We build transfer carts to order for steel, paper and pipe works, mostly one cart to a customer.
Customers now ask for a trackless battery cart that carries one heavy coil or roll lengthwise in a V cradle.

1. Payload is 50 t: one coil or roll of 1800 to 2000 mm diameter, its axis along the cart. The crane may set it down up to 250 mm off the middle, lengthwise.
2. It runs on level concrete that must not be chipped. One corner may stand 20 mm high or low. Apart from the wheels, nothing hangs lower than 75 mm.
3. At most 6.2 m long, 2.1 m wide and 1.2 m to the top of the cradle. Empty mass is under 10 t, for delivery.
4. Loaded, it turns round inside a clear circle of 9.5 m.
5. Loaded speed is at least 18 m/min. One charge gives 3.3 hours of loaded travel. The site's 48 V, 80 A charger refills it in 8 hours.
6. One person on foot drives it from a safe distance. It stops for obstacles, and a stop button is in reach at every corner. The stop circuit meets ISO 13849 PL d.
7. If power fails it stops and holds on a 2 % fall. A dead, loaded cart can be made ready for towing from outside.
8. Both sides have lashing points for 20 kN chains with 30 mm hooks.
9. Expect 0 to 40 °C, dust, scale and short crossings in rain. Battery and switchgear come out without work under the cart.
10. We expect 30 a year. It is a middle-priced product: reliability counts, but customers compare offers.
11. We have plate cutting, bending, welding, turning, milling, grinding, painting and electrical assembly. Founders, forgers, moulders, gear cutters, heat treaters, platers and board makers are within reach, as are the usual bearing, drive and battery dealers.

**Design reasoning**

**What 50 t does to the wheels**

The payload weighs 490 kN. I put the drive axle 1510 mm from the front and the steered wheels at 4505 mm, 2995 mm apart. A centred coil then puts 490 × 1755 / 2995 / 2 = 144 kN on each drive wheel and 102 kN on each steered position. With the cart's own weight that makes about 168 and 121 kN. A coil 250 mm off the middle shifts 490 × 250 / 2995 / 2 = 20 kN a side, so the worst cases are 188 and 141 kN.

Steel wheels would carry this but chip the floor. Polyurethane tyres of 500 mm on steel bands do not. A 325 mm wide tyre is rated 195 kN, and two of 150 mm together 180 kN.

**Three points on an uneven floor**

Four wheel positions fixed to a stiff frame could leave a steered one hanging over a 20 mm error. The other steered one then carries 242 kN of its 180, and the drive wheel on the hanging side 168 + 242 × 460 / 1210 = 260 of its 195. Both steered units therefore hang under one box beam across the cart, which rocks on a trunnion before it and one behind. It swings ±1.5° between stops, which follows 920 × tan 1.5° = 24 mm between the units. Each trunnion bush, 100 mm bore and 44 mm long, bears 121,000 / (100 × 44) = 28 MPa with a centred load.

**Turning without rails**

Four driven and steered wheels would give every direction of travel, but need four traction drives. Two fixed drive wheels running at different speeds turn the cart about their own axle line. The rear corners then sweep √(3990² + 915²) = 4.1 m.

Free casters at the other end lose. Each needs up to 4.7 kN m to swing from standstill. With 100 mm of trail that asks 94 kN of push for the pair, and 106 with rolling. The drives give 69 within their rating and 104 at their peak. So each caster has a self-locking worm slew drive and a 1.5 kW motor with a 25:1 gearhead. The torque is 4.78 × 25 × 0.94 × 85 × 0.4 = 3.8 kN m rated, and 7.6 at the peak. The need is 2.5 to 4.7, by estimate, so a grippy floor draws on the peak. Twin wheels, one keyed and one loose on bronze bushes, turn against each other and keep this torque down. The forks swing ±100°; a turn on the spot needs 81° and 99°.

**Traction from 48 V**

Rolling takes about 12 kN. Turning on the spot is the harder case, at 27 to 41 kN m of yaw, depending on the floor. Each drive wheel has a 5.5 kW motor and a 250:1 reducer: 37.5 × 250 × 0.92 = 8630 N m, or 34.5 kN at the tyre. Over the 1210 mm track that is 42 kN m, and 63 at the peak. The reducer is rated 9000 N m, and 14,000 at starts, against a peak of 12,950. With weakened fields the motors reach 3200 rpm, or 20 m/min, where they still push 30 kN.

Only 70 mm lie between the reducer's hollow shaft and the inner web, too little for a coupling. The reducer therefore sits on the axle, and a 400 mm arm holds it through a rubber bush. The price is that a reducer change means dropping the wheel set.

**Hanging a wheel set in the frame**

Bearings in bored webs would mean building wheel and axle inside the girder. Instead each drive axle runs in two spherical roller bearings in cast corner boxes. These bolt up into 90° seats from below, so a finished drive lifts in whole. The seats' pads are milled in line after welding, which takes out the distortion.

**The frame between the axles**

Each side is a box girder of 15 mm S235 plate, 695 mm deep, closed above by the deck. With the load taken as a point at the middle, its moment is 287 × 1.24 / 2 = 178 kN m. Over 7.7 million mm³ that gives 23 MPa.

The steered bay is weaker. The inner web stops there, and the outer one is 400 mm deep over its access opening. With the coil set back, 70 kN × 620 mm / (15 × 400² / 6) = 109 MPa in the web alone, before the deck and two side channels help. The bulkheads and the rocker's box are S355.

**Keeping the coil in the V**

Slopes of 30° touch a coil at half its radius from the centre line. Diameters from 1700 to 2190 mm clear the deck and still meet the slope. The coil pushes each wedge outward with 490 / 2 × tan 30° = 141 kN. Four 40 mm pins take it, 35 kN each with a centred coil. One set 250 mm off adds 141 × 250 × 280 / (2 × (280² + 120²)) = 53 kN to the end pin, which then shears at 88,000 / 1055 = 83 MPa. The wedges are bolted on, so a dented one can be replaced. Gussets stand every 240 mm under the slope.

**Battery, cabinet and cables**

Twenty-four cells of 460 Ah stand in two trays between the axles. They lift out through hatches in the gap between the wedges. The switchgear sits in one cabinet that slides out of the front wall with its plugs still in. The battery's pair runs alone in the right-hand conduit, and signals and steering cables in the left. Steering cables take the rocker's swing in a loop.

Two contactors in series, held by a safety controller, cut the drives. The operator carries a radio remote. A laser scanner watches each end and an ultrasonic sensor each side.

**Making thirty a year**

Plate is laser-cut, or flame-cut from 40 mm up, and welded, with no dies to pay for. Bearing boxes and wheel centres are sand-cast in steel: 120 boxes and 180 centres a year repay their patterns, and cutting them from solid would waste most of the block. Axles, trunnions and the torque arms' pins are turned and ground 42CrMo4. Bearing, trunnion and slew drive seats are machined after welding.

The frame is welded upside down, machined and painted. Then come the wedges, drives, rocker, casters, batteries, fittings and cabinet, in that order.

**Check against the brief**

- Payload and offset: met on an even floor, 188 kN of 195 and 141 of 180. With one drive wheel 20 mm low the coil leans over it, which adds up to 490 × 1.87 × 20 / 1210 / 1.21 = 12.5 kN. A centred coil stays within the rating; one set 250 mm ahead passes it by about 3 %, so that case is missed. The drive tyres need a rating above 188 + 12.5 = 200.5 kN, which may take a wider girder.
- Coil diameters: met, 1700 to 2190 mm. An 1800 mm coil hangs only 8 mm above the deck, so strap buckles must stay off its underside. Coils under 1700 mm would need saddles.
- Floor error: the rocker follows 24 mm, so it is met at the drive wheels but for that case. A steered corner 20 mm off tilts its twin wheels, by 158 × 20 / 920 = 3.4 mm between the tyres. A ridge under only one tyre of a twin pair would overload that tyre. Each tyre's share of the load has to be worked out from its stiffness, and may call for stronger twins or an axle that tilts in its fork. Clearance: met on new, unloaded tyres, 85 mm under the reducers. That leaves 10 mm for squash and wear, so the squash at 200.5 kN has to be worked out to tell when tyres are due.
- Size: met, 5562 × 1830 × 1035 mm. The scanner hoods stand 31 mm beyond the deck at each end and will take the first knock, so each needs a guard bar clear of its scanner's view. The limit leaves 638 mm of length for them, but they aren't in the model yet.
- Mass: 8 t stated; the sum of the pieces comes nearer 8.8 t, which the wheel loads use. Met either way, to be weighed.
- Turning circle: met in size, 8.2 m. On the grippiest floor the yaw reserve within the rating is about 1 kN m, and wider drive tyres would scrub harder and eat into it; to be tested loaded, on the new tyres.
- Speed: met, 20 m/min.
- Running time: 12 kN × 0.335 m/s is 4 kW, about 103 A with losses, so 460 × 0.8 / 103 = 3.6 hours against 3.3, with drag and losses estimated. Near 0 °C lead-acid cells give about a fifth less, or 2.9 hours: missed in the cold. That takes larger cells or a heated battery. To be tested.
- Charging: 368 Ah / 80 A = 4.6 hours plus the final stage; to be tested.
- Driving from a distance and corner stops: met, with a fifth button on the door.
- Obstacle stops and PL d: missed at the sides, where the tail swings; the rest is to be tested and assessed. One sensor a side watches the long sweep of the tail, so the operator must watch it too. A bystander could be crushed there, so each side needs a laser scanner that stops the turn. The tail swings 4.1 / 0.605 = 6.8 times as fast as the drive wheels roll, so the turn's top speed has to be worked out along with the scanner's place and field.
- Holding: met. Each brake holds 18 × 250 = 4500 N m at its wheel, so the two give 2 × 4500 / 0.25 = 36 kN, against 12 kN on a 2 % fall.
- Towing: met, tail first. An outside lever lifts both brakes while it is held, and the steering is cranked through covers in the rear wall. One eye in the middle would have only 12 mm of wall behind it, so two stand in line with the inner webs, for a two-leg chain with legs of at least 1.5 m. If the lever is let go on the way, the tug pulls against 36 kN of brakes, 12 of rolling and 12 on a 2 % slope: 60 in all, or 30 an eye. With the chain 15° aside, an eye's foot then bears 30,000 / 1200 + 8100 × 35 / 4000 = 96 MPa. A 3 m line through the lever's grip has to come with the cart, so that whoever holds it walks clear of the wheels; the grip has the hole, but the line is still missing from the pieces. The chain can't hold the cart back on a fall; letting the lever go does. The motors turn with the wheels, so a tow must stay below 20 m/min.
- Lashing: met for a pull square to the side, with seven free holes of 40 mm a side. There 20 kN shears the rib's edge at 20,000 / (2 × 23.5 × 12) = 35 MPa. A chain that slants lengthwise bends the 12 mm rib, and that stress is still to be worked out. The side channels block two more holes.
- Rain, dust and temperature: to be tested.
- Battery access: met, from above. Switchgear access: met, from the front. Bolts from below would lie up to 235 mm behind the front wall, and a fitter would have to reach under the edge. The cabinet's two M6 bolts therefore go in from the front, just below the door and 140 mm above the floor. Its rear stands on the rails, under two stops that let it lift 2 mm at most.
- Price: not costed; it must be before the first offer.

**A blind tail and overloaded drive tyres**

The model that follows has neither the side scanners nor drive tyres for more than 200.5 kN yet. Both hold up its release, as do the cold battery and the twin tyres' loads.

design.py (build123d, millimetres) builds the pieces and their assembly, and ends with product, the parts list, where each made piece names the folder of its shop programs. Its other words: bodies: what moves as one, the first standing still; joins: how the copies of a body hold; joints: a tree, each at 0 in the pose drawn; stops: copies that meet at the end of a range; couples: gears, screws, belts and cables; rolls: how it runs on the floor; cables: drawn only; order: each copy with the way it comes from, and how far; show: about six seconds of the product at work; along: threaded on before the wire is fixed; carries: the load of its use; yearly: how many are made in a year; spec: the ratings, loads, sizes and flows of such a product; drives: what moves each axis; tools: tool points with their payload; unit: two parts of one bought reducer or screw. Part 1 of 4:

FILE: design.py
"""Trackless 50 t battery transfer cart with a lengthwise V cradle.

x runs from the cabinet end (the front) to the tail, z is up, -y is the cart's left side.
"""
import math

from build123d import *


# ---- Frame
LENGTH, WIDTH, DECK_Z = 5500, 1830, 850
PLATE, RIB_T = 15, 12
UNDER_Z = DECK_Z - PLATE
END_X, END_W, END_Z = 35, 1820, 125
WEB_X0 = END_X + RIB_T
WEB_X1 = LENGTH - WEB_X0
WHEEL_Y, GIRDER = 605, 425  # the girder's width between web centres
OUTER_Y, INNER_Y = WHEEL_Y + GIRDER / 2, WHEEL_Y - GIRDER / 2
SIDE_Y, BAY_Y = OUTER_Y + PLATE / 2, INNER_Y - PLATE / 2
FLANGE_Z, FLANGE_W, FLANGE_OUT = 155, 100, 50
FLANGE_Y = FLANGE_W / 2 - FLANGE_OUT - PLATE / 2  # where the web stands on a flange, from the flange's middle
WEB_Z = FLANGE_Z + PLATE
WEB_H = UNDER_Z - WEB_Z
AXLE_X, AXLE_Z = 1510, 250
SWIVEL_X, SWIVEL_Y = 4505, 460
WHEEL_BAY, CASTER_BAY = 800, 910
MID_XS = (450, AXLE_X - WHEEL_BAY / 2, AXLE_X + WHEEL_BAY / 2, 2210, 2950, 3735)
BULKHEAD_XS = (SWIVEL_X - CASTER_BAY / 2, SWIVEL_X + CASTER_BAY / 2)
RIB_XS = MID_XS + BULKHEAD_XS
ARM_MEMBER_X = AXLE_X - 130  # the cross member that holds the torque arms
CROSS_XS = tuple(sorted((*MID_XS, ARM_MEMBER_X)))
BAY_L, WELD_GROOVE = CASTER_BAY - RIB_T, 3
RIB_TOP, RIB_FOOT, RIB_STRAIGHT, SNIPE = 87, 45, 130, 12
LASH_D, LASH_Z = 40, 748
TOW_EYE, TOW_Z = (30, 35, 20, 26), 230  # an eye: its radius, its hole's distance from the wall, thickness, hole for a 22 shackle pin
DIAGONAL_U, DIAGONAL_LEAN = 145, 26
SEAT_N, SEAT_S, SEAT_R, SEAT_BOLT_S = 188, 330, 65, 175  # square to a 45 degree seat, and down it, from the axle
SEAT_TOP = SEAT_N + PLATE
SEAT_PAD = (255, 76, 8)
BOX_N = SEAT_N - SEAT_PAD[2]
APEX_Z = AXLE_Z + SEAT_TOP * 2**0.5 - (SEAT_R + PLATE) * (2**0.5 - 1)
SEAT_HALF = math.ceil((SEAT_TOP + SEAT_S) / 2**0.5)
NUT_WINDOW = (78, 42)
OPENING_HALF, OPENING_Z = 430, 435
SIDE_CHANNEL, CHANNEL_ZS = (160, 63, 8), (515, 715)
CROSS_CHANNEL = (250, 80, 10)
CROSS_Z = UNDER_Z - CROSS_CHANNEL[0] / 2
CONDUIT, CONDUIT_X, CONDUIT_Y, CONDUIT_Z = (60.3, 3.6, 1830), 440, 330, 770
CONDUIT_HOLE, BUSH_BORE, BUSH_X, BUSH_ZS = 65, 58, 260, (690, 400)  # the corners' cables pass the inner webs high in front and low at the tail
MOTOR_WAY, BAY_WAY_Z = (175, 640), 460  # where the motors' cables pass the front member, and the tail's the bulkheads
WAY_Z = CONDUIT_Z + (CONDUIT_HOLE - CONDUIT[0]) / 2  # a conduit is threaded through wide holes, and welded where it lies in them
HOLE = {3: 3.4, 4: 4.5, 5: 5.5, 6: 6.6, 8: 9, 10: 11, 12: 13.5, 16: 17.5, 20: 22, 24: 26}  # ISO 273, medium

# ---- Cradle: coils and rolls of 1700 to 2190 diameter seat on its slopes
CRADLE_Y0, CRADLE_Y1, CRADLE_BASE_T = 258, 550, 10
SLOPE, SLOPE_W, TOE_Y = 30, 330, 268
WALL_H = (CRADLE_Y1 - RIB_T - TOE_Y) * math.tan(math.radians(SLOPE))
GUSSET_XS = [110 + 240 * k for k in range(23)]  # a 50 t coil strains the slope between them to 125 MPa
CRADLE_BOLTS = [(x, y) for x in (70, LENGTH - 70) for y in (330, 490)]
CRADLE_PINS = [(LENGTH / 2 + x, 325) for x in (-280, -120, 120, 280)]
PIN_D, PIN_L, PIN_HEAD, PIN_WASHER = 40, 24, (50, 8), (70, 10)
STITCH, WALL_TAB, WALL_RELIEF = 210, (75, 9), (130, 4)  # the wall is welded by tabs, above and below
TAB_XS = [STITCH * k for k in range(-12, 13)]
RELIEF_XS = [STITCH * (k + 0.5) for k in range(-13, 13)]

# ---- Wheels and their bearings; b is measured outward from the middle of a bearing
TYRE_D, TYRE_W, BAND_D, RIM_D = 500, 325, 390, 370
HUB_D, RIM_INSIDE, WHEEL_WEB, WHEEL_SEAT = 180, 320, 28, 120
WHEEL_KEY, STUB_KEY = (32, 18, 200, 11), (25, 14, 250, 9)  # DIN 6885 A: width, height, length, depth in the shaft
BEARING = (110, 180, 56)  # 23122 and 33122 share these sizes
BEARING_B = BEARING[2] / 2
SEAL, SHAFT_SEAL = (130, 160, 12), (100, 130, 12)  # DIN 3760
SEAL_LEAD = (124, 6)  # DIN 3760 lead-in of a land that enters against the lip: least diameter and length
LOCKNUT = (105, 140, 18, 2)  # KM21: thread, outside, height, pitch
BOX_B, BOX_R, BOX_TOP, EAR_N, EAR_S = 45, 135, 160, 143, 215
BOX_STOCK, BOX_DRAFT, EAR_CUTTER = 4, 1.5, 20
COVER_D, COVER_T, COVER_BOSS, COVER_PCD, COVER_ROOM = 256, 14, (196, 10), 228, 8
COVER_B, COVER_PLAY = BOX_B + COVER_T, 0.5  # the flange seats before the spigot meets a spherical bearing
BOSS_B = COVER_B + COVER_BOSS[1]
NIPPLE_AT = (0, 70)
RIM_NIPPLE, NIPPLE_TAP, GREASE_WAY = -30, (8, 9, 12), 4  # an inboard cover is greased from below, at its rim
SLEEVE_D, CHEEK_T, CHEEK_SEAT, CHEEK_B, CHEEK_R = 204, 45, (270, 5), 17.5, 150  # a seat: its diameter, and how deep it is faced
THREAD_END = GIRDER / 2 + BEARING_B + LOCKNUT[2] + 4.5

# ---- Drive
# Loaded, the cart rolls under 12 kN and turns on the spot under 27 to 41 kN m (tyre friction 0.3 to 0.8). Up to their base speed, 8.8 m/min, the motors give
# 69 kN or 42 kN m of yaw within their rating, and half as much again for a start; with their fields weakened they keep their power, and give 30 kN at 20 m/min.
RATIO, MOTOR_RPM, TOP_RPM, MOTOR_KW, OVERLOAD = 250, 1400, 3200, 5.5, 1.5
REDUCER_Y, REDUCER_HALF, HOLLOW_HALF, STUB_D = 170, 115, 145, 90
REDUCER_BOSS, HOLLOW_D, REDUCER_NOSE, INPUT_Z, ARM_PCD = 160, 120, 380, 60, 240
STUB_START = WHEEL_Y - REDUCER_Y - HOLLOW_HALF
STUB_END = STUB_START + 2 * HOLLOW_HALF - 5
ARM_L, ARM_T, ARM_BUSH = 400, 20, (32, 90, 80)  # the bush bears 22 kN, and 32 at the peak
ARM_Y = REDUCER_Y + REDUCER_HALF + ARM_T / 2
LUG_R, LUG_T, LUG_PLAY = 50, 20, 3  # the bush's sleeve finds its place along the pin, between the lugs
LUG_REACH = ARM_BUSH[2] / 2 + LUG_PLAY + LUG_T
ARM_PIN_HEAD, ARM_PIN_PLAY, ARM_PIN_SCREWS = (78, 12), 0.03, [(0, -28), (0, 28)]
END_WASHER = (105, 10)
MOTOR_FLANGE = (300, 230, 265, 14)  # IEC B5: outside, spigot, bolt circle, thickness
MOTOR_D, MOTOR_L, BRAKE_L, BRAKE_PCD, ENCODER_L, ENCODER_PCD = 240, 390, 55, 132, 35, 76
TERMINAL_BOX = (100, 50, 120, 220)  # width, height, and its ends along the motor
MOTOR_X = AXLE_X - REDUCER_NOSE
# For a tow, one lever on the right wall lifts both brakes by Bowden cables. It takes 90 N, and their springs close them again as soon as it is let go.
YOKE_R, RELEASE_X = 160, 850
RELEASE_Z = AXLE_Z + INPUT_Z + YOKE_R
RELEASE_PIVOT, RELEASE_LEVER, RELEASE_SWING = (-40, 24), (24, 10, 250), 35  # below the cables, and off the wall; width, thickness, reach
RELEASE_BASE, RELEASE_WIRES, RELEASE_SCREWS = (70, 150, 5), [(-6, 0), (6, 0)], [(x, y) for x in (-27, 27) for y in (-80, 40)]

# ---- Steered casters
# Each has twin wheels that turn against each other: standing under 121 kN it steers with 2.5 to 4.7 kN m, and its worm drive gives 3.8, or 7.6 at the peak.
TWIN_W, TWIN_BUSH, TWIN_PLAY, TWIN_KEY = 150, (140, 70, 170, 8), 0.3, (32, 18, 110, 11)  # the bush: outside, length, its flange's size and thickness
TWIN_ZS = [TYRE_W / 2 + TWIN_W / 2 - k * (TWIN_W + TWIN_BUSH[3] + TWIN_PLAY) for k in (2, 1)]
SHIM = 2
FORK_T, FORK_HALF, FORK_SEAT, FORK_PILOT = 40, 245, (340, 3), 150  # the plate ends inside the ring's screws, so that a key reaches them
BRACE = (20, 110, 215)  # thickness, height, place before and behind the swivel
RING = (420, 315, 222, 120)  # 14 inch worm slew drive: outside, ball track, bore, height
RING_PCD, RING_FLANGE, RACE_Z, WORM_WHEEL = 258, 20, 30, (400, 50, 86)
RING_SCREWS = [(x, y) for x in (-275, 275) for y in (-120, -40, 40, 120)]
WORM_D, WORM_Y, WORM_Z, WORM_FACE = 58, 225, 68, 135
STEER, WORM_RATIO, STEER_RATIO, STEER_RPM, STEER_KW = 100, 85, 25, 3000, 1.5
STEER_FLANGE, STEER_L, STEER_BOX = (120, 80, 145, 10), 295, (44, 70, 170, 280)  # the flange: square, spigot, bolt circle, thickness; the driver's box and its ends
RING_Z = 560
FORK_Z = RING_Z + FORK_SEAT[1] - FORK_T
# Both steering motors point astern, at windows in the bulkhead and service covers in the rear wall. They come out that way, and through it a drill or
# crank on the hexagon at a motor's tail sets a dead cart's caster straight: 5 N m, and 6 turns a degree.
SERVO_WINDOW, SERVICE_OPENING, SERVICE_Y, SERVICE_LAP = (180, 150), (220, 240), 252, 20
SERVICE_SCREWS = [(x, y) for x in (-90, 90) for y in (-130, 130)]

# ---- Rocker: both casters hang under one box beam, which rocks on a trunnion in each bulkhead
PAD, PAD_BORE = (600, 320, 22), 250
PAD_Z = RING_Z + RING[3]
BOLSTER_Z, BOLSTER_T, BOLSTER_HALF, BOLSTER_RIB, BOLSTER_LID = PAD_Z + PAD[2], 20, 645, (64, 20, 155), 12  # a rib: height, thickness, place beside the swivel
BOLSTER_TOP = BOLSTER_Z + BOLSTER_T
ROCKER_TOP, ROCKER_LAND = BOLSTER_TOP + BOLSTER_RIB[0] + BOLSTER_LID, 6  # the cheeks stand proud of the box, for its welds
TENON, TENON_XS = (80, 6), (-300, -100, 100, 300)  # plug-welded in the lid
PIVOT_Z, ROCK, ROCKER_STOP = 640, 1.5, (45, 120, 605)  # it follows 24 of step between the casters; a stop: its size, and its outer edge
PIVOT_BUSH, PIVOT_PLAY = (100, 115, 44, 140, 7.5), (0.1, 0.5)  # bore, outside, length, flange and its thickness; play on the diameter, and at each end
TRUNNION, TRUNNION_FLANGE, TRUNNION_PCD = (130, 3), (200, 20), 165  # its spigot, and how far that stands into the bay
ROCKER_CHEEK_T, ROCKER_SEAT, ROCKER_EYE = 40, (150, 3), (95, 140)  # the eye's radius, and half its width at the box
BULKHEAD_T, BULKHEAD_SEAT, BULKHEAD_RIB, BULKHEAD_RIB_Y = 25, (210, 3), (110, 415), 130
ROCKER_SEAT_X = BAY_L / 2 - TRUNNION[1] - PIVOT_PLAY[1] - PIVOT_BUSH[4]
BOLSTER_L = 2 * (ROCKER_SEAT_X + ROCKER_SEAT[1] - ROCKER_CHEEK_T)
BULKHEAD_CLAMPS = [(x, y) for x in (-70, 70) for y in (-130, 130)]  # from the pivot; it is screwed to the mill's plate through these
ROCKER_CLAMPS = [(x, 115) for x in (-400, -90, 90, 400)]  # likewise, and they vent the box

# ---- Battery
CELL, CELL_POST, POST_H = (83, 198, 515), 60, 25  # IEC 60254-2, series L
POST_THREAD, FUSE_L, FUSE_H = 22, 60, 24
CELL_XS = [CELL[0] * (k - 2.5) for k in range(6)]
BEARER, BEARER_X = (80, 80, 10), 270
TRAY_XS, TRAY, TRAY_T, TRAY_END_H, TRAY_Z = (2580, 3340), (510, 460, 300), 3, 607, WEB_Z + BEARER[2]
TRAY_BOLTS = [(x, y) for x in (-225, 225) for y in (-218, 218)]
LID, LID_TAB = (520, 440, 5), (40, 15)
CONNECTOR, CONNECTOR_AT, CONNECTOR_POLE = (100, 84, 32), (20, 450), 21  # a half's size; where the halves meet on the tray's end
CONNECTOR_SCREWS, CONNECTOR_SEAT = [(x, 0) for x in (45, 80)], 7
HATCH, HATCH_GAP, LEDGE = (600, 510), 2, (640, 550, 530, 470, 10)
HATCH_SCREWS = [(x, y) for x in (-280, 280) for y in (-200, 200)]

# ---- Fittings
STOP_X, STOP_Z, BEZEL, STOP_CUP, STOP_SCREW = 185, 690, 120, (80, 24), 50  # the mushroom stands 7 proud of its bezel
BUTTON_HOLE = 22.5  # IEC 60947-5-1
REFLECTOR, REFLECTOR_Z = (116, 80, 6), 358
LAMP_Y, LAMP_Z, HOOD, HOOD_OUT, LAMP_SCREW = 650, 290, (170, 60, 4, 70), 10, 55
SCANNER_Z, SCANNER_HOOD, SCANNER_EYE = 675, (80, 110, 66, 22), -25
SCANNER_SCREWS = [(x, 43) for x in (-22, 22)]
SONAR_Z, SONAR = 500, (84, 96)
SONAR_SCREWS = [(x, -34) for x in (-30, 30)]
SOCKET_AT, SOCKET, SOCKET_CUT = (672, 650), (58, 72), (34, 44)
SOCKET_SCREWS = [(-23, 29), (23, -29)]
JUNCTION_ZS, JUNCTION_SCREWS = (745, 300), [(-90, 0), (90, 0)]  # in the front member, and on the rear bulkhead
JUNCTION_PORTS = [(x, y) for y in (-25, 25) for x in (-54, -18, 18, 54)]
RECEIVER_Z, AERIAL_Z = 380, 560  # inside the rear wall; only its flat aerial is outside, under the deck's overhang and below the scanner's plane
REMOTE_AT, REMOTE_TURN = (215, 105), 0

# ---- Cabinet; u runs to the right and v up as one faces the door
PORTAL = (770, 625)
DOOR_X, DOOR, HINGE_RIM, SHEET, THICK_SHEET, BACK_T = 65, (730, 450, 20), 12, 2, 3, 6
GASKET_W, GASKET_T, GASKET_SQUEEZE = 10, 7, 2  # a hollow seal, which shuts under 65 N
CLINCH = {4: (5.4, 7.9, 2), 5: (6.4, 8.7, 2)}  # self-clinching nuts: hole, body, height
CABINET, CABINET_LIP = (720, 440, 250), 30
CABINET_X = DOOR_X + SHEET + GASKET_T - GASKET_SQUEEZE
CABINET_Z = WEB_Z + CABINET[1] / 2
SHELL_L = CABINET[2] - 2 * THICK_SHEET
PANEL_X = CABINET_X + CABINET[2]
RAIL_X, RAIL_TAB, RAIL_Y = 100, (240, 30), 330
CABINET_LUG, CABINET_TAB, CABINET_STOP, ROOF_PLAY = (40, 30, 12), (40, 45, 6), (60, 40, 12), 2  # it is bolted from the front, and its rear lies under stops
RAIL_BOLT_Z = FLANGE_Z - CABINET_LUG[1] / 2
HINGE_X, HINGE_Y, HINGE_VS, DOOR_SWING, LATCH_TURN = 70, -371, (-140, 140), 104, 90
HINGE_SCREWS = (10, 17, 24)  # half their spacing, along the door, along the cabinet
LATCH_U, LATCH_WING = 30, 84
LATCH_BAR, LATCH_Z = (20, 45, 4), -24  # the cam's width, reach and thickness; its face, out from the door's
KEEPER, KEEPER_U, RAMP = (90, 36, 272, 6), -6, (4, 20)  # foot, top, height, thickness; the ramp's lead-in and length
CLIPS, CLIP_H = [(-82, 130), (82, 130)], 62
CONTROLS = {"Pilot lamp": (-295, 115), "Stop button": (-220, 115), "Selector": (-145, 115), "Key switch": (-305, -165)}
DISPLAY_AT, DISPLAY, DISPLAY_CUT = (158, 124), (140, 94), (130, 82)
# Every cable that leaves the cabinet has a plug on its back, and behind that a bight over a shelf: the cabinet draws out 400 with all plugs in
PLUG_ROW, SHELF = -145, (345, 290, 3)  # the shelf: its front edge, length, thickness
WALL_SOCKETS = {"right drive": -MOTOR_WAY[0], "charger": -105, "front trunk": 105, "left drive": MOTOR_WAY[0], "steering": 240, "rear trunk": 305}
WALL_SOCKET, WALL_CUT, WALL_PLUG_L, WALL_SCREWS = (46, 90, 28), (35, 82), 95, [(u, v) for u in (-16, 16) for v in (-51.5, 51.5)]  # size 16B
POWER_SOCKETS = {"plus": -303, "minus": -245}
POWER_HOLE, POWER_PLUG_L, POWER_SCREW, CONTACT_H = 26, 100, 17, 20
BACK_SCREWS = [(u, v) for u in (-345, 345) for v in (-195, -65, 65, 195)]
TOP_ROW, LOW_ROW = 120, -25
BOARD, BOARD_AT, BOARD_LIFT = (120, 110, 1.6), (-58, LOW_ROW), 12
BOARD_HOLES = [(x, y) for x in (-55, 2, 55) for y in (-49, 49)]
BOARD_PLUGS = {"supply": (38, -46), "safety": (42, 46), "brakes": (21, 46), "logic": (-11, 46), "controls": (-34, 46), "sensors": (16, -46), "lamps": (-10, -46),
               "horn": (-39, -46)}
# Devices on the back plate: places, base plate, height of the terminals, screws
DEVICES = {
    "Main fuse": ([(-302, TOP_ROW)], (50, 120), 70, [(0, -52), (0, 52)]),
    "Isolator": ([(-235, TOP_ROW)], (70, 140), 70, [(0, -63), (0, 63)]),
    "Contactor": ([(-150, TOP_ROW), (-60, TOP_ROW)], (80, 120), 70, [(0, -52), (0, 52)]),
    "Steering fuses": ([(22, TOP_ROW)], (70, 120), 70, [(0, -52), (0, 52)]),
    "Negative bar": ([(78, TOP_ROW)], (30, 160), 70, [(0, -73), (0, 73)]),
    "Branch fuses": ([(130, TOP_ROW)], (60, 120), 70, [(0, -52), (0, 52)]),
    "Precharge relay": ([(186, TOP_ROW)], (40, 120), 60, [(0, -52), (0, 52)]),
    "Precharge resistor": ([(230, TOP_ROW)], (32, 120), 40, [(0, -52), (0, 52)]),
    "Terminal strip": ([(290, TOP_ROW)], (60, 146), 45, [(0, -66), (0, 66)]),
    "Motor controller": ([(220, LOW_ROW), (-220, LOW_ROW)], (180, 120), 70, [(u, v) for u in (-82, 82) for v in (-50, 50)]),
    "Safety controller": ([(68, LOW_ROW)], (100, 120), 70, [(0, -52), (0, 52)]),
    "Converter": ([(0, PLUG_ROW)], (140, 84), 60, [(-63, 0), (63, 0)]),
}
STUDS = {
    "Main fuse": {"in": (0, -28), "out": (0, 28)},
    "Isolator": {"in": (0, 45), "out": (-14, -45), "tap": (14, -45)},
    "Contactor": {"in": (0, 28), "right": (-12, -28), "left": (12, -28), "onward": (26, -6), "coil": (-28, -6)},
    "Steering fuses": {"in": (-22, 32), "left": (22, -28), "right": (0, -28), "return": (0, 30), "bus": (-22, -12), "precharge": (22, 12)},
    "Negative bar": {name: (0, 55 - 22 * k) for k, name in enumerate(("steering", "converter", "charger", "right", "battery", "left"))},
    "Branch fuses": {"in": (-15, -10), "charger": (-15, -32), "converter": (15, -30), "precharge": (15, 30)},
    "Precharge relay": {"in": (0, 30), "out": (10, 0), "coil": (-8, -30)},
    "Precharge resistor": {"in": (0, -35), "out": (0, 35)},
    "Terminal strip": dict(enumerate((u, 48 - 12 * row) for u in (-15, 15) for row in range(9))),
    "Motor controller": {"B+": (-15, 42), "B-": (15, 42), "M+": (-15, -36), "M-": (15, -36), "bus": (55, 25), "enable": (-55, 25), "encoder": (-55, -25),
                         "field": (55, -25)},
    "Safety controller": {"supply": (-36, 0), "brakes": (-10, 0), "contactor 1": (-34, 32), "contactor 2": (-12, 32), "precharge": (12, 32), "inputs": (34, 32),
                          "left": (30, 0), "right": (-20, -30)},
    "Converter": {"plus": (40, 12), "minus": (20, 12), "enable": (40, -15), "out": (-40, 12)},
}
OUTSIDERS = {"Radio receiver": ((110, 150), 55), "Horn": ((90, 120), 50)}
HORN_AT = (-10, 47)  # behind the cabinet, with its lead through the wall under its foot

LOW = (Align.CENTER, Align.CENTER, Align.MIN)
SIDES, ALL_ROUND = (-1, 1), ("-x", "+x", "-y", "+y")


# ------------------------------------------------------------------ features used by many pieces
def rod(d, z0, z1, at=((0, 0),), mode=Mode.ADD):
    """Upright cylinders from z0 to z1."""
    with Locations(*[(x, y, z0) for x, y in at]):
        Cylinder(d / 2, z1 - z0, align=LOW, mode=mode)


def drill(d, z0, z1, at=((0, 0),)):
    rod(d, z0, z1, at, Mode.SUBTRACT)


def block(w, h, z0, z1, at=((0, 0),), r=0, mode=Mode.ADD):
    """Upright blocks from z0 to z1, with corners of radius r."""
    with BuildSketch(Plane.XY.offset(z0)) as base:
        with Locations(*at):
            RectangleRounded(w, h, r) if r else Rectangle(w, h)
    extrude(base.sketch, amount=z1 - z0, mode=mode)


def pierce(d, at):
    with Locations(*at):
        Circle(d / 2, mode=Mode.SUBTRACT)


def window(w, h, at=((0, 0),), r=0):
    with Locations(*at):
        RectangleRounded(w, h, r, mode=Mode.SUBTRACT) if r else Rectangle(w, h, mode=Mode.SUBTRACT)


def tabs(size, at):
    """Tabs of (length, depth) that hang from an edge."""
    with Locations(*at):
        Rectangle(*size, align=(Align.CENTER, Align.MAX))


def shifted(points, x, y):
    return [(x + a, y + b) for a, b in points]


def circle_of(pcd, count, start=0):
    turns = [math.radians(start + 360 * k / count) for k in range(count)]
    return [(pcd / 2 * math.cos(t), pcd / 2 * math.sin(t)) for t in turns]


def square_of(half):
    return [(x * half, y * half) for x in SIDES for y in SIDES]


def on_seat(n, s, side=1):
    """A point n square to a wheel seat and s down along it, seen from the axle."""
    return side * (n + s) / 2**0.5, (n - s) / 2**0.5


def chamfered(corners):
    """A turned outline (diameter, z); a third number chamfers that corner."""
    points = []
    for before, here, after in zip(corners[-1:] + corners, corners, corners[1:] + corners[:1]):
        if len(here) == 2:
            points.append(here)
            continue
        for other in (before, after):
            dr, dz = (other[0] - here[0]) / 2, other[1] - here[1]
            share = here[2] / math.hypot(dr, dz)
            points.append((here[0] + 2 * dr * share, here[1] + dz * share))
    return points


def turned(corners):
    """The half section of a turned piece, ready to revolve about z."""
    with BuildSketch(Plane.XZ) as half:
        Polygon(*[(d / 2, z) for d, z in chamfered(corners)], align=None)
    return half.sketch


def ring(inside, outside, z0, z1, edge=0):
    corners = [(inside, z0), (outside, z0), (outside, z1), (inside, z1)]
    return turned([(*c, edge) for c in corners] if edge else corners)


def hexagon(flats, z0, z1):
    with BuildSketch(Plane.XY.offset(z0)) as head:
        RegularPolygon(flats / 2, 6, major_radius=False)
    extrude(head.sketch, amount=z1 - z0)


def folded(w, h, t, r, legs):
    """A sheet of w x h outside on z = 0, with flanges folded up; legs gives each side's height."""
    edge = r + t
    relief = t if len({side[1] for side in legs}) == 2 else 0
    x0, x1 = -w / 2 + edge * ("-x" in legs), w / 2 - edge * ("+x" in legs)
    y0, y1 = -h / 2 + edge * ("-y" in legs), h / 2 - edge * ("+y" in legs)
    with BuildPart() as sheet:
        block(x1 - x0, y1 - y0, 0, t, [((x0 + x1) / 2, (y0 + y1) / 2)])
        for side, height in legs.items():
            way = 1 if side[0] == "+" else -1
            if side[1] == "x":
                a, b = y0 + relief * ("-y" in legs), y1 - relief * ("+y" in legs)
                plane = Plane((x1 if way > 0 else x0, (a + b) / 2, 0), (way, 0, 0), (0, -way, 0))
            else:
                a, b = x0 + relief * ("-x" in legs), x1 - relief * ("+x" in legs)
                plane = Plane(((a + b) / 2, y1 if way > 0 else y0, 0), (0, way, 0), (way, 0, 0))
            with BuildSketch(plane):
                with BuildLine():
                    RadiusArc((0, 0), (edge, edge), -edge)
                    Polyline((edge, edge), (edge, height), (r, height), (r, edge))
                    RadiusArc((r, edge), (0, t), r)
                    Line((0, t), (0, 0))
                make_face()
            extrude(amount=(b - a) / 2, both=True)
    return sheet.part


def channel(size, length):
    """A rolled channel along x, its back on z = 0."""
    w, h, wall = size
    with BuildPart() as bar:
        block(length, w, 0, h)
        block(length, w - 2 * wall, wall, h, mode=Mode.SUBTRACT)
    return bar.part


def strip(length, width, thickness):
    with BuildPart() as flat:
        block(length, width, 0, thickness)
    return flat.part


# ------------------------------------------------------------------ frame; its weld beads are left off
def make_deck():
    with BuildPart() as deck:
        with BuildSketch():
            Rectangle(LENGTH, WIDTH, align=(Align.MIN, Align.CENTER))
            window(*HATCH, [(x, 0) for x in TRAY_XS], 20)  # battery hatches
            with Locations(*[(x, s * y) for x, y in CRADLE_BOLTS for s in SIDES]):  # slots take the weldments' shrinkage
                SlotOverall(HOLE[16] + 8, HOLE[16], mode=Mode.SUBTRACT)
            pierce(PIN_D + 1, [(x, s * y) for x, y in CRADLE_PINS for s in SIDES])
        extrude(amount=PLATE)
    return deck.part


def web_blank(end=WEB_X1):
    """What all four webs share: the wheel seat's notch and a window for each of its nuts."""
    with BuildSketch() as notch:
        Polygon(on_seat(SEAT_TOP, 2 * SEAT_S, -1), on_seat(SEAT_TOP, 2 * SEAT_S), on_seat(SEAT_TOP, -SEAT_TOP), align=None)
        fillet(notch.vertices().sort_by(Axis.Y)[-1], SEAT_R + PLATE)
        for side in SIDES:
            with Locations(on_seat(SEAT_TOP, SEAT_BOLT_S, side)):
                RectangleRounded(NUT_WINDOW[0], 2 * NUT_WINDOW[1], 8, rotation=-45 * side)
    with BuildSketch() as blank:
        with Locations((WEB_X0, WEB_Z)):
            Rectangle(end - WEB_X0, WEB_H, align=Align.MIN)
        with Locations((AXLE_X, AXLE_Z)):
            add(notch.sketch, mode=Mode.SUBTRACT)
    return blank.sketch


def make_outer_web():
    top_half = OPENING_HALF - (OPENING_Z - WEB_Z)
    with BuildPart() as web:
        with BuildSketch():
            add(web_blank())
            Polygon((SWIVEL_X - OPENING_HALF, WEB_Z), (SWIVEL_X + OPENING_HALF, WEB_Z), (SWIVEL_X + top_half, OPENING_Z),
                    (SWIVEL_X - top_half, OPENING_Z), align=None, mode=Mode.SUBTRACT)
            for x in (STOP_X, LENGTH - STOP_X):
                window(STOP_CUP[0] + 6, STOP_CUP[0] + 6, [(x, STOP_Z)], 6)
                pierce(5, shifted(square_of(STOP_SCREW), x, STOP_Z))
            pierce(PLATE + 1, [(LENGTH / 2, SONAR_Z)])
            pierce(5, shifted(SONAR_SCREWS, LENGTH / 2, SONAR_Z))
        extrude(amount=PLATE)
    return web.part


def make_right_web():  # the left one's twin, with the brake release on it
    with BuildPart() as web:
        add(make_outer_web())
        drill(30, 0, PLATE, [(RELEASE_X, RELEASE_Z)])
        drill(5, 0, PLATE, shifted(RELEASE_SCREWS, RELEASE_X, RELEASE_Z))
    return web.part


def make_inner_web():  # it ends at the casters' bay
    with BuildPart() as web:
        with BuildSketch():
            add(web_blank(SWIVEL_X - BAY_L / 2 - WELD_GROOVE))
            pierce(CONDUIT_HOLE, [(BUSH_X, BUSH_ZS[0]), (RELEASE_X, RELEASE_Z), (LENGTH / 2, SONAR_Z)])
        extrude(amount=PLATE)
    return web.part


def make_tail_web():  # the inner web behind the casters' bay
    start = SWIVEL_X + BAY_L / 2 + WELD_GROOVE
    with BuildPart() as web:
        with BuildSketch():
            with Locations((start, WEB_Z)):
                Rectangle(WEB_X1 - start, WEB_H, align=Align.MIN)
            pierce(CONDUIT_HOLE, [(LENGTH - BUSH_X, BUSH_ZS[1])])
        extrude(amount=PLATE)
    return web.part


def end_blank():
    with BuildSketch() as blank:
        with Locations((0, END_Z)):
            Rectangle(END_W, UNDER_Z - END_Z, align=(Align.CENTER, Align.MIN))
        window(HOOD[0] + 0.2, HOOD[1] + 0.2, [(s * LAMP_Y, LAMP_Z) for s in SIDES], HOOD[2])
        pierce(5, shifted(SCANNER_SCREWS, 0, SCANNER_Z))
        pierce(14, [(0, SCANNER_Z + SCANNER_EYE)])
        pierce(10, [(x, SCANNER_Z + SCANNER_EYE) for x in (-20, 20)])  # room for the scanner's screw heads
    return blank.sketch


def make_front_plate():
    with BuildPart() as plate:
        with BuildSketch():
            add(end_blank())
            window(PORTAL[0], PORTAL[1] - END_Z, [(0, (PORTAL[1] + END_Z) / 2)])
            window(*SOCKET_CUT, [SOCKET_AT], 3)
            pierce(4, shifted([(-u, v) for u, v in SOCKET_SCREWS], *SOCKET_AT))
        extrude(amount=RIB_T)
    return plate.part


def outsider_screws(name):
    return [(0, s * (OUTSIDERS[name][0][1] / 2 - 7)) for s in SIDES]


SERVICE_AT = [(s * SERVICE_Y, RING_Z + WORM_Z) for s in SIDES]


def make_rear_plate():  # its fittings repeat those of the front; it carries the radio receiver, and opens on the steering motors
    with BuildPart() as plate:
        with BuildSketch():
            add(end_blank())
            window(*SERVICE_OPENING, SERVICE_AT, 30)
            pierce(5, [p for place in SERVICE_AT for p in shifted(SERVICE_SCREWS, *place)])
            pierce(4, shifted(outsider_screws("Radio receiver"), 0, RECEIVER_Z))
            pierce(12, [(0, AERIAL_Z)])
        extrude(amount=RIB_T)
    return plate.part


def make_service_cover():
    with BuildPart() as cover:
        with BuildSketch():
            RectangleRounded(*[size + 2 * SERVICE_LAP for size in SERVICE_OPENING], 20)
            pierce(HOLE[5], SERVICE_SCREWS)
        extrude(amount=THICK_SHEET)
    return cover.part


SEAT_LEG, SEAT_HOLE = SEAT_TOP + SEAT_S, SEAT_TOP + SEAT_BOLT_S
SEAT_FOLD = (SEAT_LEG, FLANGE_W, PLATE, SEAT_R, {"-x": SEAT_LEG})


def make_wheel_seat():
    """The lower flange where it rises over a drive wheel; the bearing box bears on a pad under each leg."""
    with BuildPart() as seat:
        add(folded(*SEAT_FOLD))
        drill(HOLE[24], 0, PLATE, [(SEAT_HOLE - SEAT_LEG / 2, FLANGE_Y)])
        with Locations(Plane.YZ.offset(-SEAT_LEG / 2) * Pos(FLANGE_Y, SEAT_HOLE)):
            Cylinder(HOLE[24] / 2, PLATE, align=LOW, mode=Mode.SUBTRACT)
    return seat.part


SEAT_PAD_S = EAR_S - SEAT_PAD[0] / 2


def make_seat_pad():  # all eight are milled in line in the welded frame
    with BuildPart() as pad:
        add(strip(*SEAT_PAD))
        drill(HOLE[24], 0, SEAT_PAD[2], [(SEAT_BOLT_S - SEAT_PAD_S, 0)])
    return pad.part


FRONT_SPAN, MID_SPAN = (WEB_X0, AXLE_X - SEAT_HALF), (AXLE_X + SEAT_HALF, SWIVEL_X - BAY_L / 2)
REAR_SPAN, RAIL_SPAN = (SWIVEL_X + BAY_L / 2, WEB_X1), (RAIL_X, AXLE_X - SEAT_HALF)
OUTER_FLANGE_Y, INNER_FLANGE_Y = OUTER_Y - FLANGE_Y, INNER_Y + FLANGE_Y


def make_front_flange():
    return strip(FRONT_SPAN[1] - FRONT_SPAN[0], FLANGE_W, PLATE)


def make_rear_flange():
    return strip(REAR_SPAN[1] - REAR_SPAN[0], FLANGE_W, PLATE)


def make_girder_bottom():  # it closes the girder to a box
    return strip(MID_SPAN[1] - MID_SPAN[0], GIRDER + PLATE + 2 * FLANGE_OUT, PLATE)


def make_cabinet_rail():
    """The inner web's front flange, widened where it carries the cabinet."""
    length = RAIL_SPAN[1] - RAIL_SPAN[0]
    with BuildPart() as rail:
        add(strip(length, FLANGE_W, PLATE))
        block(*RAIL_TAB, 0, PLATE, [((RAIL_TAB[0] - length) / 2, -(FLANGE_W + RAIL_TAB[1]) / 2)])
    return rail.part


def make_cabinet_lug():  # it hangs under a rail's front end and takes the cabinet's bolt
    with BuildPart() as lug:
        add(strip(*CABINET_LUG))
        drill(6, 0, CABINET_LUG[2])
    return lug.part


def make_cabinet_stop():  # it keeps the cabinet's rear down
    return strip(*CABINET_STOP)


def make_tow_eye():  # in line with a tail web; it takes 30 kN
    radius, reach, thickness, hole = TOW_EYE
    with BuildPart() as eye:
        with BuildSketch():
            Circle(radius)
            Rectangle(reach, 2 * radius, align=(Align.MAX, Align.CENTER))
            pierce(hole, [(0, 0)])
        extrude(amount=thickness)
    return eye.part


def make_cable_shelf():  # it keeps the cabinet's bights off the floor
    return strip(SHELF[1], 2 * (BAY_Y - SNIPE), SHELF[2])


def rib(foot_z):
    with BuildPart() as plate:
        with BuildSketch():
            Polygon((SNIPE, foot_z), (RIB_FOOT, foot_z), (RIB_TOP, UNDER_Z - RIB_STRAIGHT), (RIB_TOP, UNDER_Z), (SNIPE, UNDER_Z),
                    (0, UNDER_Z - SNIPE), (0, foot_z + SNIPE), align=None)
            pierce(LASH_D, [(RIB_TOP / 2, LASH_Z)])
        extrude(amount=RIB_T)
    return plate.part


def make_rib():
    return rib(WEB_Z)


def make_short_rib():
    return rib(APEX_Z)


DIAGONAL_Z = AXLE_Z + SEAT_TOP * 2**0.5 - DIAGONAL_U
DIAGONAL_GAPS = [RIB_T / 2 * math.tan(math.radians(a)) for a in (45 - DIAGONAL_LEAN, DIAGONAL_LEAN)]  # its square ends leave a weld groove
DIAGONAL_L = (UNDER_Z - DIAGONAL_Z) / math.cos(math.radians(DIAGONAL_LEAN)) - sum(DIAGONAL_GAPS)


def make_diagonal_rib():
    return strip(DIAGONAL_L, RIB_FOOT, RIB_T)


def cross_plate(w):
    """A plate that hangs from the deck between two webs, with sniped corners for the welds that pass it."""
    with BuildSketch() as outline:
        Rectangle(w, WEB_H, align=(Align.CENTER, Align.MAX))
        chamfer(outline.vertices(), SNIPE)
    return outline.sketch


def make_diaphragm():
    with BuildPart() as plate:
        with BuildSketch():
            add(cross_plate(GIRDER - PLATE))
            window(140, 240, [(0, -WEB_H / 2)], 60)
        extrude(amount=RIB_T)
    return plate.part


PIVOT_AT, TRUNNION_BOLTS = (0, PIVOT_Z - UNDER_Z), circle_of(TRUNNION_PCD, 8, 22.5)


def make_bulkhead():  # both are faced and bored for their trunnions in line, in the welded frame
    with BuildPart() as plate:
        with BuildSketch():
            add(cross_plate(2 * BAY_Y))
            window(*SERVO_WINDOW, shifted(SERVICE_AT, 0, -UNDER_Z), 25)
            pierce(CONDUIT_HOLE, [(0, BAY_WAY_Z - UNDER_Z)])
            pierce(TRUNNION[0], [PIVOT_AT])
            pierce(16, shifted(TRUNNION_BOLTS, *PIVOT_AT))
            pierce(CLAMP_HOLE, shifted(BULKHEAD_CLAMPS, *PIVOT_AT))
            pierce(5, shifted(JUNCTION_SCREWS, 0, JUNCTION_ZS[1] - UNDER_Z))
        extrude(amount=BULKHEAD_T)
        drill(BULKHEAD_SEAT[0], BULKHEAD_T - BULKHEAD_SEAT[1], BULKHEAD_T, [PIVOT_AT])
    return plate.part


def make_bulkhead_rib():  # it leads a trunnion's thrust into the deck
    w, h = BULKHEAD_RIB
    with BuildPart() as plate:
        with BuildSketch():
            Polygon((0, -h), (2 * SNIPE, -h), (w, PIVOT_AT[1]), (w, 0), (SNIPE, 0), (0, -SNIPE), align=None)
        extrude(amount=RIB_T)
    return plate.part


def make_rocker_stop():
    return strip(*ROCKER_STOP[:2], PLATE)


CROSS_HOLES = [(s * CONDUIT_Y, WAY_Z - CROSS_Z) for s in SIDES]


def make_cross_member():
    with BuildPart() as member:
        add(channel(CROSS_CHANNEL, 2 * BAY_Y))
        drill(CONDUIT_HOLE, 0, CROSS_CHANNEL[2], CROSS_HOLES)
    return member.part


MOTOR_HOLES = [(s * MOTOR_WAY[0], MOTOR_WAY[1] - CROSS_Z) for s in SIDES]
FRONT_BOX_SCREWS = shifted(JUNCTION_SCREWS, 0, JUNCTION_ZS[0] - CROSS_Z)


def make_front_member():  # the cross member behind the cabinet, from which all its cables hang
    with BuildPart() as member:
        add(make_cross_member())
        drill(CONDUIT_HOLE, 0, CROSS_CHANNEL[2], MOTOR_HOLES)
        drill(5, 0, CROSS_CHANNEL[2], FRONT_BOX_SCREWS)
    return member.part


def make_side_channel():
    return channel(SIDE_CHANNEL, BAY_L)


def make_conduit():
    with BuildPart() as pipe:
        revolve(ring(CONDUIT[0] - 2 * CONDUIT[1], CONDUIT[0], 0, CONDUIT[2]), Axis.Z)
    return pipe.part


def make_torque_lug():  # each pair is drilled and reamed in line in the welded frame, from its milled seat pads
    reach = AXLE_X - ARM_MEMBER_X - CROSS_CHANNEL[1] / 2
    with BuildPart() as lug:
        with BuildSketch():
            Circle(LUG_R)
            Rectangle(reach, 2 * LUG_R, align=(Align.MAX, Align.CENTER))
            pierce(ARM_BUSH[0], [(0, 0)])
            pierce(8, ARM_PIN_SCREWS)
        extrude(amount=LUG_T)
    return lug.part


def make_channel_stiffener():  # it backs the channel at a pair of torque lugs
    w, h, wall = CROSS_CHANNEL
    with BuildPart() as plate:
        with BuildSketch() as outline:
            Rectangle(h - wall, w - 2 * wall)
            chamfer(outline.vertices().group_by(Axis.X)[-1], SNIPE)
        extrude(amount=RIB_T)
    return plate.part


BEARER_HOLES = [(y, BEARER_X + x) for x, y in TRAY_BOLTS[:2]]


def make_battery_bearer():
    w, h, wall = BEARER
    with BuildPart() as angle:
        block(2 * BAY_Y, w, 0, wall, [(0, w / 2)])
        block(2 * BAY_Y, wall, 0, h, [(0, wall / 2)])
        drill(10, 0, wall, BEARER_HOLES)
    return angle.part


def make_hatch_ledge():
    with BuildPart() as ledge:
        with BuildSketch():
            RectangleRounded(*LEDGE[:2], 20)
            window(*LEDGE[2:4], r=10)
            pierce(8, HATCH_SCREWS)
        extrude(amount=LEDGE[4])
    return ledge.part


HATCH_SINK = 18  # ISO 10642 M8
HATCH_HOLES = shifted(HATCH_SCREWS[2:], -HATCH[0] / 4, 0)


def make_hatch():  # two to an opening, 17 kg each
    with BuildPart() as hatch:
        with BuildSketch() as outline:
            Rectangle(HATCH[0] / 2 - 2 * HATCH_GAP, HATCH[1] - 2 * HATCH_GAP)
            fillet(outline.vertices().group_by(Axis.X)[-1], 20 - HATCH_GAP)
            SlotOverall(120, 28, rotation=90, mode=Mode.SUBTRACT)  # a hand hold and vent, over the tray's lid
        extrude(amount=PLATE)
        with Locations(*[(x, y, PLATE) for x, y in HATCH_HOLES]):
            CounterSinkHole(HOLE[8] / 2, HATCH_SINK / 2, counter_sink_angle=90)
    return hatch.part


def make_lamp_hood():
    w, h, wall, length = HOOD
    with BuildPart() as hood:
        block(w, h, 0, length, r=wall + 1)
        block(w - 2 * wall, h - 2 * wall, 0, length, r=1, mode=Mode.SUBTRACT)
    return hood.part


def make_lamp_plate():
    with BuildPart() as plate:
        with BuildSketch():
            RectangleRounded(HOOD[0] + 12, HOOD[1] + 12, 6)
            pierce(HOLE[5], [(s * LAMP_SCREW, 0) for s in SIDES])
            pierce(12, [(0, 0)])
        extrude(amount=HOOD[2])
    return plate.part


# ------------------------------------------------------------------ cradle
def make_cradle_base():
    with BuildPart() as base:
        with BuildSketch():
            with Locations((0, (CRADLE_Y0 + CRADLE_Y1) / 2)):
                Rectangle(LENGTH, CRADLE_Y1 - CRADLE_Y0)
            pierce(HOLE[16], shifted(CRADLE_BOLTS, -LENGTH / 2, 0))
            pierce(PIN_D + 0.5, shifted(CRADLE_PINS, -LENGTH / 2, 0))
            window(WALL_TAB[0] + 1, 2 * RIB_T, [(x, CRADLE_Y1) for x in TAB_XS])
        extrude(amount=CRADLE_BASE_T)
    return base.part


def make_cradle_wall():
    with BuildPart() as wall:
        with BuildSketch():
            Rectangle(LENGTH, WALL_H)
            tabs(WALL_TAB, [(x, -WALL_H / 2) for x in TAB_XS])
            window(WALL_RELIEF[0], 2 * WALL_RELIEF[1], [(x, WALL_H / 2) for x in RELIEF_XS])
        extrude(amount=RIB_T)
    return wall.part


def make_cradle_slope():
    return strip(LENGTH, SLOPE_W, RIB_T)


def make_cradle_gusset():
    run, rise = CRADLE_Y1 - RIB_T - TOE_Y, math.tan(math.radians(SLOPE))
    with BuildPart() as gusset:
        with BuildSketch():
            Polygon((2 * SNIPE, 0), (run - SNIPE, 0), (run, SNIPE), (run, WALL_H), (2 * SNIPE, 2 * SNIPE * rise), align=None)
        extrude(amount=RIB_T)
    return gusset.part


PIN_OUTLINE = [(0, -PIN_L), (PIN_D, -PIN_L, 3), (PIN_D, 0), (PIN_HEAD[0], 0), (*PIN_HEAD, 1), (0, PIN_HEAD[1])]


def make_cradle_pin():  # it takes 35 kN of the load's spreading force, and its bolt 20 kN where a large coil would tip the wedge
    with BuildPart() as pin:
        revolve(turned(PIN_OUTLINE), Axis.Z)
        drill(16, -PIN_L, PIN_HEAD[1])
    return pin.part


def make_pin_washer():
    with BuildPart() as washer:
        revolve(ring(HOLE[16], PIN_WASHER[0], 0, PIN_WASHER[1]), Axis.Z)
    return washer.part


# ------------------------------------------------------------------ wheels, axles and bearings
RIM_FIT = 0.08  # a band is sold with a bore of 369.7 and grips by 0.38; it is drawn stretched to within this of its rim
SEAT_FIT, BEARING_FIT, SLIP = 0.08, 0.03, 0.06  # interferences on diameter, and the play of a spigot
WHEEL_DRAFT, WHEEL_FILLET = 2, 12
WEB_HOLE, WEB_HOLES = 20, circle_of((HUB_D + RIM_INSIDE) / 2, 6, 30)  # for the puller that draws the wheel
KEYWAY_TO = WHEEL_SEAT / 2 + 7.4


def wheel_pocket(width, stock=0):
    """The recess between hub and rim on one side of the wheel's web."""
    face_z = width / 2 + stock
    lean = (face_z - WHEEL_WEB / 2) * math.tan(math.radians(WHEEL_DRAFT))
    spare = stock * math.tan(math.radians(WHEEL_DRAFT))
    inner, outer = HUB_D / 2 - spare, RIM_INSIDE / 2 + spare
    with BuildSketch(Plane.XZ) as pocket:
        with BuildSketch() as flat:
            Polygon((inner + lean, WHEEL_WEB / 2), (outer - lean, WHEEL_WEB / 2), (outer, face_z), (inner, face_z), align=None)
            fillet(flat.vertices().group_by(Axis.Y)[0], WHEEL_FILLET)
    return pocket.sketch


def wheel_centre(width, bore):
    half = width / 2
    with BuildPart() as wheel:
        revolve(ring(bore, RIM_D + RIM_FIT, -half, half, 1), Axis.Z)
        pocket = revolve(wheel_pocket(width), Axis.Z, mode=Mode.SUBTRACT)
        mirror(pocket, Plane.XY, mode=Mode.SUBTRACT)
        drill(WEB_HOLE, -WHEEL_WEB / 2, WHEEL_WEB / 2, WEB_HOLES)
        if bore == WHEEL_SEAT:
            block(KEYWAY_TO, WHEEL_KEY[0], -half, half, [(KEYWAY_TO / 2, 0)], mode=Mode.SUBTRACT)
    return wheel.part


def make_wheel_centre():
    return wheel_centre(TYRE_W, WHEEL_SEAT)


def make_keyed_twin():
    return wheel_centre(TWIN_W, WHEEL_SEAT)


def make_loose_twin():
    return wheel_centre(TWIN_W, TWIN_BUSH[0])


def make_twin_bush():
    return flanged_bush(WHEEL_SEAT + 0.02, *TWIN_BUSH)


def tread(width):
    half = width / 2
    with BuildPart() as tyre:
        revolve(turned([(BAND_D, -half), (TYRE_D, 6 - half), (TYRE_D, half - 6), (BAND_D, half)]), Axis.Z)
        fillet([e for e in tyre.edges().filter_by(GeomType.CIRCLE) if e.radius > TYRE_D / 2 - 1], 8)
    return tyre.part


def tyre_band(width):
    with BuildPart() as band:
        revolve(ring(RIM_D, BAND_D, -width / 2, width / 2), Axis.Z)
    return band.part


def make_tyre():
    return tread(TYRE_W)


def make_twin_tyre():
    return tread(TWIN_W)


def make_tyre_band():
    return tyre_band(TYRE_W)


def make_twin_band():
    return tyre_band(TWIN_W)


def axle_end(way):
    """From the bearing seat outward: the thread's relief and the locknut's thread."""
    seat_end = GIRDER / 2 + BEARING_B - 2
    relief = LOCKNUT[0] - 2 * LOCKNUT[3]
    return [(BEARING[0] + BEARING_FIT, way * seat_end, 1), (relief, way * seat_end), (relief, way * (seat_end + 5)),
            (LOCKNUT[0], way * (seat_end + 5)), (LOCKNUT[0], way * THREAD_END, 1.2)]


def axle_outline(driven):
    """Along z: the wheels stop on a collar, which is also a seal's land. A drive wheel is pressed on; a caster's axle slides through its twins."""
    half, shoulder, seat = TYRE_W / 2, GIRDER / 2 - BEARING_B, BEARING[0] + BEARING_FIT
    wheel, collar, end = (WHEEL_SEAT + SEAT_FIT, -half, half - 1) if driven else (WHEEL_SEAT - SLIP, TWIN_ZS[0] - TWIN_W / 2, half)
    stub = [(0, -STUB_END), (STUB_D - 0.02, -STUB_END, 1), (STUB_D - 0.02, -STUB_START), (SHAFT_SEAL[0], -STUB_START, 1), (SHAFT_SEAL[0], -THREAD_END)]
    return [*(stub if driven else [(0, -THREAD_END)]), *axle_end(-1)[::-1], (seat, -shoulder), (SEAL_LEAD[0], -shoulder), (SEAL[0], SEAL_LEAD[1] - shoulder),
            (SEAL[0], collar), (wheel, collar), (wheel, end, 1), (seat, end), *axle_end(1), (0, THREAD_END)]


STUB_KEY_Z, STUB_TAP = -(STUB_START + HOLLOW_HALF), (16, 36, 42)


def key_shape(size, shaft, z, rise=0):
    """A round-ended key, or its seat, on the +x side of a shaft."""
    with BuildPart() as key:
        with BuildSketch(Plane.YZ.offset(shaft / 2 - size[3])):
            with Locations((0, z)):
                SlotOverall(size[2], size[0], rotation=90)
        extrude(amount=size[1] + rise)
    return key.part


def make_drive_axle():
    stub_seat = key_shape(STUB_KEY, STUB_D, STUB_KEY_Z)
    with BuildPart() as axle:
        revolve(turned(axle_outline(True)), Axis.Z)
        add(key_shape(WHEEL_KEY, WHEEL_SEAT, 0), mode=Mode.SUBTRACT)
        with PolarLocations(0, 2):
            add(stub_seat, mode=Mode.SUBTRACT)
        drill(STUB_TAP[0], -STUB_END, STUB_TAP[2] - STUB_END)
    return axle.part

def make_caster_axle():
    with BuildPart() as axle:
        revolve(turned(axle_outline(False)), Axis.Z)
        add(key_shape(TWIN_KEY, WHEEL_SEAT, TWIN_ZS[0]), mode=Mode.SUBTRACT)
    return axle.part


def make_wheel_key():
    return key_shape(WHEEL_KEY, WHEEL_SEAT, 0)


def make_twin_key():
    return key_shape(TWIN_KEY, WHEEL_SEAT, 0)


def make_reducer_key():
    return key_shape(STUB_KEY, STUB_D, STUB_KEY_Z)


SPACER_B = TYRE_W / 2 - GIRDER / 2
SPACER_OUTLINE = [(BEARING[0] + 0.15, SPACER_B, 0.5), (SEAL[0], SPACER_B, 0.5), (SEAL[0], -BEARING_B - SEAL_LEAD[1]), (SEAL_LEAD[0], -BEARING_B),
                  (BEARING[0] + 0.15, -BEARING_B, 0.5)]


def make_spacer_ring():
    with BuildPart() as spacer:
        revolve(turned(SPACER_OUTLINE), Axis.Z)
    return spacer.part


HOUSING_BORE = [(BEARING[1], BOX_B, 1), (BEARING[1], -BEARING_B), (SEAL[1], -BEARING_B), (SEAL[1], -BOX_B, 1)]  # both H7
COVER_BOLTS = circle_of(COVER_PCD, 6)
COVER_TAP, CLAMP_HOLE, CLAMP_SINK = (12, 26, 32), 8, (14, 5)


def box_casting(stock=0):
    """The corner box as it leaves the sand, drafted both ways from its middle; the cover's face may have stock."""
    seat, ear = BOX_N + BOX_STOCK, EAR_N - BOX_STOCK
    corners = [(0, BOX_R), (ear, BOX_R), (ear, EAR_S), (seat, EAR_S), (seat, seat - BOX_TOP * 2**0.5)]
    with BuildPart() as casting:
        with BuildSketch() as outline:
            Polygon(*[on_seat(n, s) for n, s in corners], *[on_seat(n, s, -1) for n, s in corners[::-1]], align=None)
            fillet(outline.vertices().filter_by(lambda v: v.Y > -BOX_R / 2), 8)
            Circle(BOX_R)
        extrude(outline.sketch, amount=BOX_B + stock, taper=BOX_DRAFT)
        extrude(outline.sketch, amount=-BOX_B, taper=BOX_DRAFT)
    return casting.part


EAR_CUT_S = BOX_R + 15  # where the cutter stops under an ear


def clamp_sinks(face_z):
    """The mouths of a cover's threads, in which the heads of the mill's hold-down screws lie"""
    sink = race([(0, -0.3 * CLAMP_SINK[0]), (CLAMP_SINK[0], 0), CLAMP_SINK, (0, CLAMP_SINK[1])])
    with BuildPart() as sinks:
        with Locations(*[(x, y, face_z - CLAMP_SINK[1]) for x, y in COVER_BOLTS]):
            add(sink)
    return sinks.part


def make_bearing_box():
    with BuildPart() as box:
        add(box_casting())
        for side in SIDES:
            with BuildSketch() as cuts:
                with Locations(on_seat(BOX_N + 10, EAR_S / 3, side)):
                    Rectangle(2 * EAR_S, 20, rotation=-45 * side)
                with Locations(on_seat(EAR_N - EAR_CUTTER / 2, EAR_CUT_S + 50, side)):
                    SlotCenterToCenter(100, EAR_CUTTER, rotation=-45 * side)
            extrude(cuts.sketch, amount=BOX_B, both=True, mode=Mode.SUBTRACT)
            with Locations(Plane((*on_seat(EAR_N, SEAT_BOLT_S, side), 0), z_dir=(*on_seat(1, 0, side), 0))):
                Cylinder(HOLE[24] / 2, BOX_N - EAR_N, align=LOW, mode=Mode.SUBTRACT)
        revolve(turned([(0, -BOX_B), (0, BOX_B), (BEARING[1] + 2, BOX_B), (BEARING[1], BOX_B - 1), *HOUSING_BORE[1:3],
                        (SEAL[1], 1 - BOX_B), (SEAL[1] + 2, -BOX_B)]), Axis.Z, mode=Mode.SUBTRACT)
        drill(COVER_TAP[0], BOX_B - COVER_TAP[2], BOX_B, COVER_BOLTS)
        drill(CLAMP_HOLE, -BOX_B, BOX_B, COVER_BOLTS)  # it is screwed to the mill's plate through these
        add(clamp_sinks(BOX_B), mode=Mode.SUBTRACT)
    return box.part


SLEEVE_OUTLINE = [(SLEEVE_D - SLIP, -BOX_B, 1), (SLEEVE_D - SLIP, CHEEK_B), (COVER_D, CHEEK_B, 0.5), (COVER_D, BOX_B, 0.5), *HOUSING_BORE]


def make_bearing_sleeve():
    with BuildPart() as sleeve:
        revolve(turned(SLEEVE_OUTLINE), Axis.Z)
        drill(HOLE[12], CHEEK_B, BOX_B, COVER_BOLTS)
    return sleeve.part


def cover_outline(through):
    floor, spigot = BOX_B + COVER_ROOM, BEARING[1] - SLIP
    middle = [(SHAFT_SEAL[1], BOSS_B, 0.5), (SHAFT_SEAL[1], floor + 3), (SHAFT_SEAL[0] + 6, floor + 3), (SHAFT_SEAL[0] + 6, floor)]
    return [(SEAL[1], floor), (SEAL[1], BEARING_B + COVER_PLAY), (spigot, BEARING_B + COVER_PLAY, 1), (spigot, BOX_B), (COVER_D, BOX_B), (COVER_D, COVER_B, 1),
            (COVER_BOSS[0], COVER_B), (COVER_BOSS[0], BOSS_B, 2), *(middle if through else [(0, BOSS_B), (0, floor)])]


RIM_PLANE = Plane((*circle_of(COVER_D, 1, RIM_NIPPLE)[0], BOX_B + COVER_T / 2), (0, 0, 1), (*circle_of(2, 1, RIM_NIPPLE)[0], 0))
RIM_WAY = (COVER_D - SEAL[1]) / 2 + 1


def bearing_cover(through):
    with BuildPart() as cover:
        revolve(turned(cover_outline(through)), Axis.Z)
        drill(HOLE[12], BOX_B, COVER_B, COVER_BOLTS)
        if through:  # M8 x 1 for the grease nipple
            with Locations(RIM_PLANE):
                Hole(NIPPLE_TAP[0] / 2, NIPPLE_TAP[2])
                Hole(GREASE_WAY / 2, RIM_WAY)
        else:
            drill(NIPPLE_TAP[0], BOX_B + COVER_ROOM, BOSS_B, [NIPPLE_AT])
    return cover.part


def make_blind_cover():
    return bearing_cover(False)


def make_through_cover():
    return bearing_cover(True)


def race(corners):
    with BuildPart() as steel:
        revolve(turned(corners), Axis.Z)
    return steel.part


def make_spherical_inner():
    """The inner ring with the envelope of its two rows of rollers."""
    b = BEARING_B
    return race([(BEARING[0], -b, 1), (128, -b), (130, 3 - b), (158, 3 - b), (165, -8), (165, 8), (158, b - 3), (130, b - 3), (128, b), (BEARING[0], b, 1)])


def make_spherical_outer():
    b = BEARING_B
    return race([(157, -b), (BEARING[1], -b, 1), (BEARING[1], b, 1), (157, b), (158.1, b - 3), (165.1, 8), (165.1, -8), (158.1, 3 - b)])


def make_taper_cone():
    b = BEARING_B
    return race([(BEARING[0], -b, 1), (140, -b), (140, 6 - b), (170, 6 - b), (150, b - 4), (126, b - 4), (126, b), (BEARING[0], b, 1)])


def make_taper_cup():
    b = BEARING_B
    return race([(167.1, 13 - b), (BEARING[1], 13 - b, 1), (BEARING[1], b, 1), (150.1, b), (150.1, b - 4)])


def lip_seal(size, z):
    bore, outside, width = size
    return race([(bore, z), (bore + 8, z), (bore + 8, z + 3), (outside - 8, z + 3), (outside - 8, z), (outside, z), (outside, z + width), (bore + 4, z + width), (bore, z + 4)])


def make_hub_seal():
    return lip_seal(SEAL, -BEARING_B - 3 - SEAL[2])  # the lip faces the wheel: spent grease lifts it, dirt presses it shut


def make_shaft_seal():
    return lip_seal(SHAFT_SEAL, BOX_B + COVER_ROOM + 3)


def make_locknut():
    bore, outside, height, _ = LOCKNUT
    with BuildPart() as nut:
        revolve(turned([(bore, 0), (126, 0), (outside, 4), (outside, height), (bore, height)]), Axis.Z)
        with PolarLocations(outside / 2, 4):
            Box(10, 12, height, align=LOW, mode=Mode.SUBTRACT)
    return nut.part


def make_grease_nipple():
    with BuildPart() as nipple:
        revolve(turned([(0, -6), (8, -6), (8, 3), (4.5, 4), (4.5, 6), (6.5, 7), (6.5, 8), (4, 10), (0, 10)]), Axis.Z)
        hexagon(9, 0, 3)
    return nipple.part


# ------------------------------------------------------------------ drive; the reducer's z is its output axis, its y is up
ARM_BOLTS = circle_of(ARM_PCD, 12, 15)
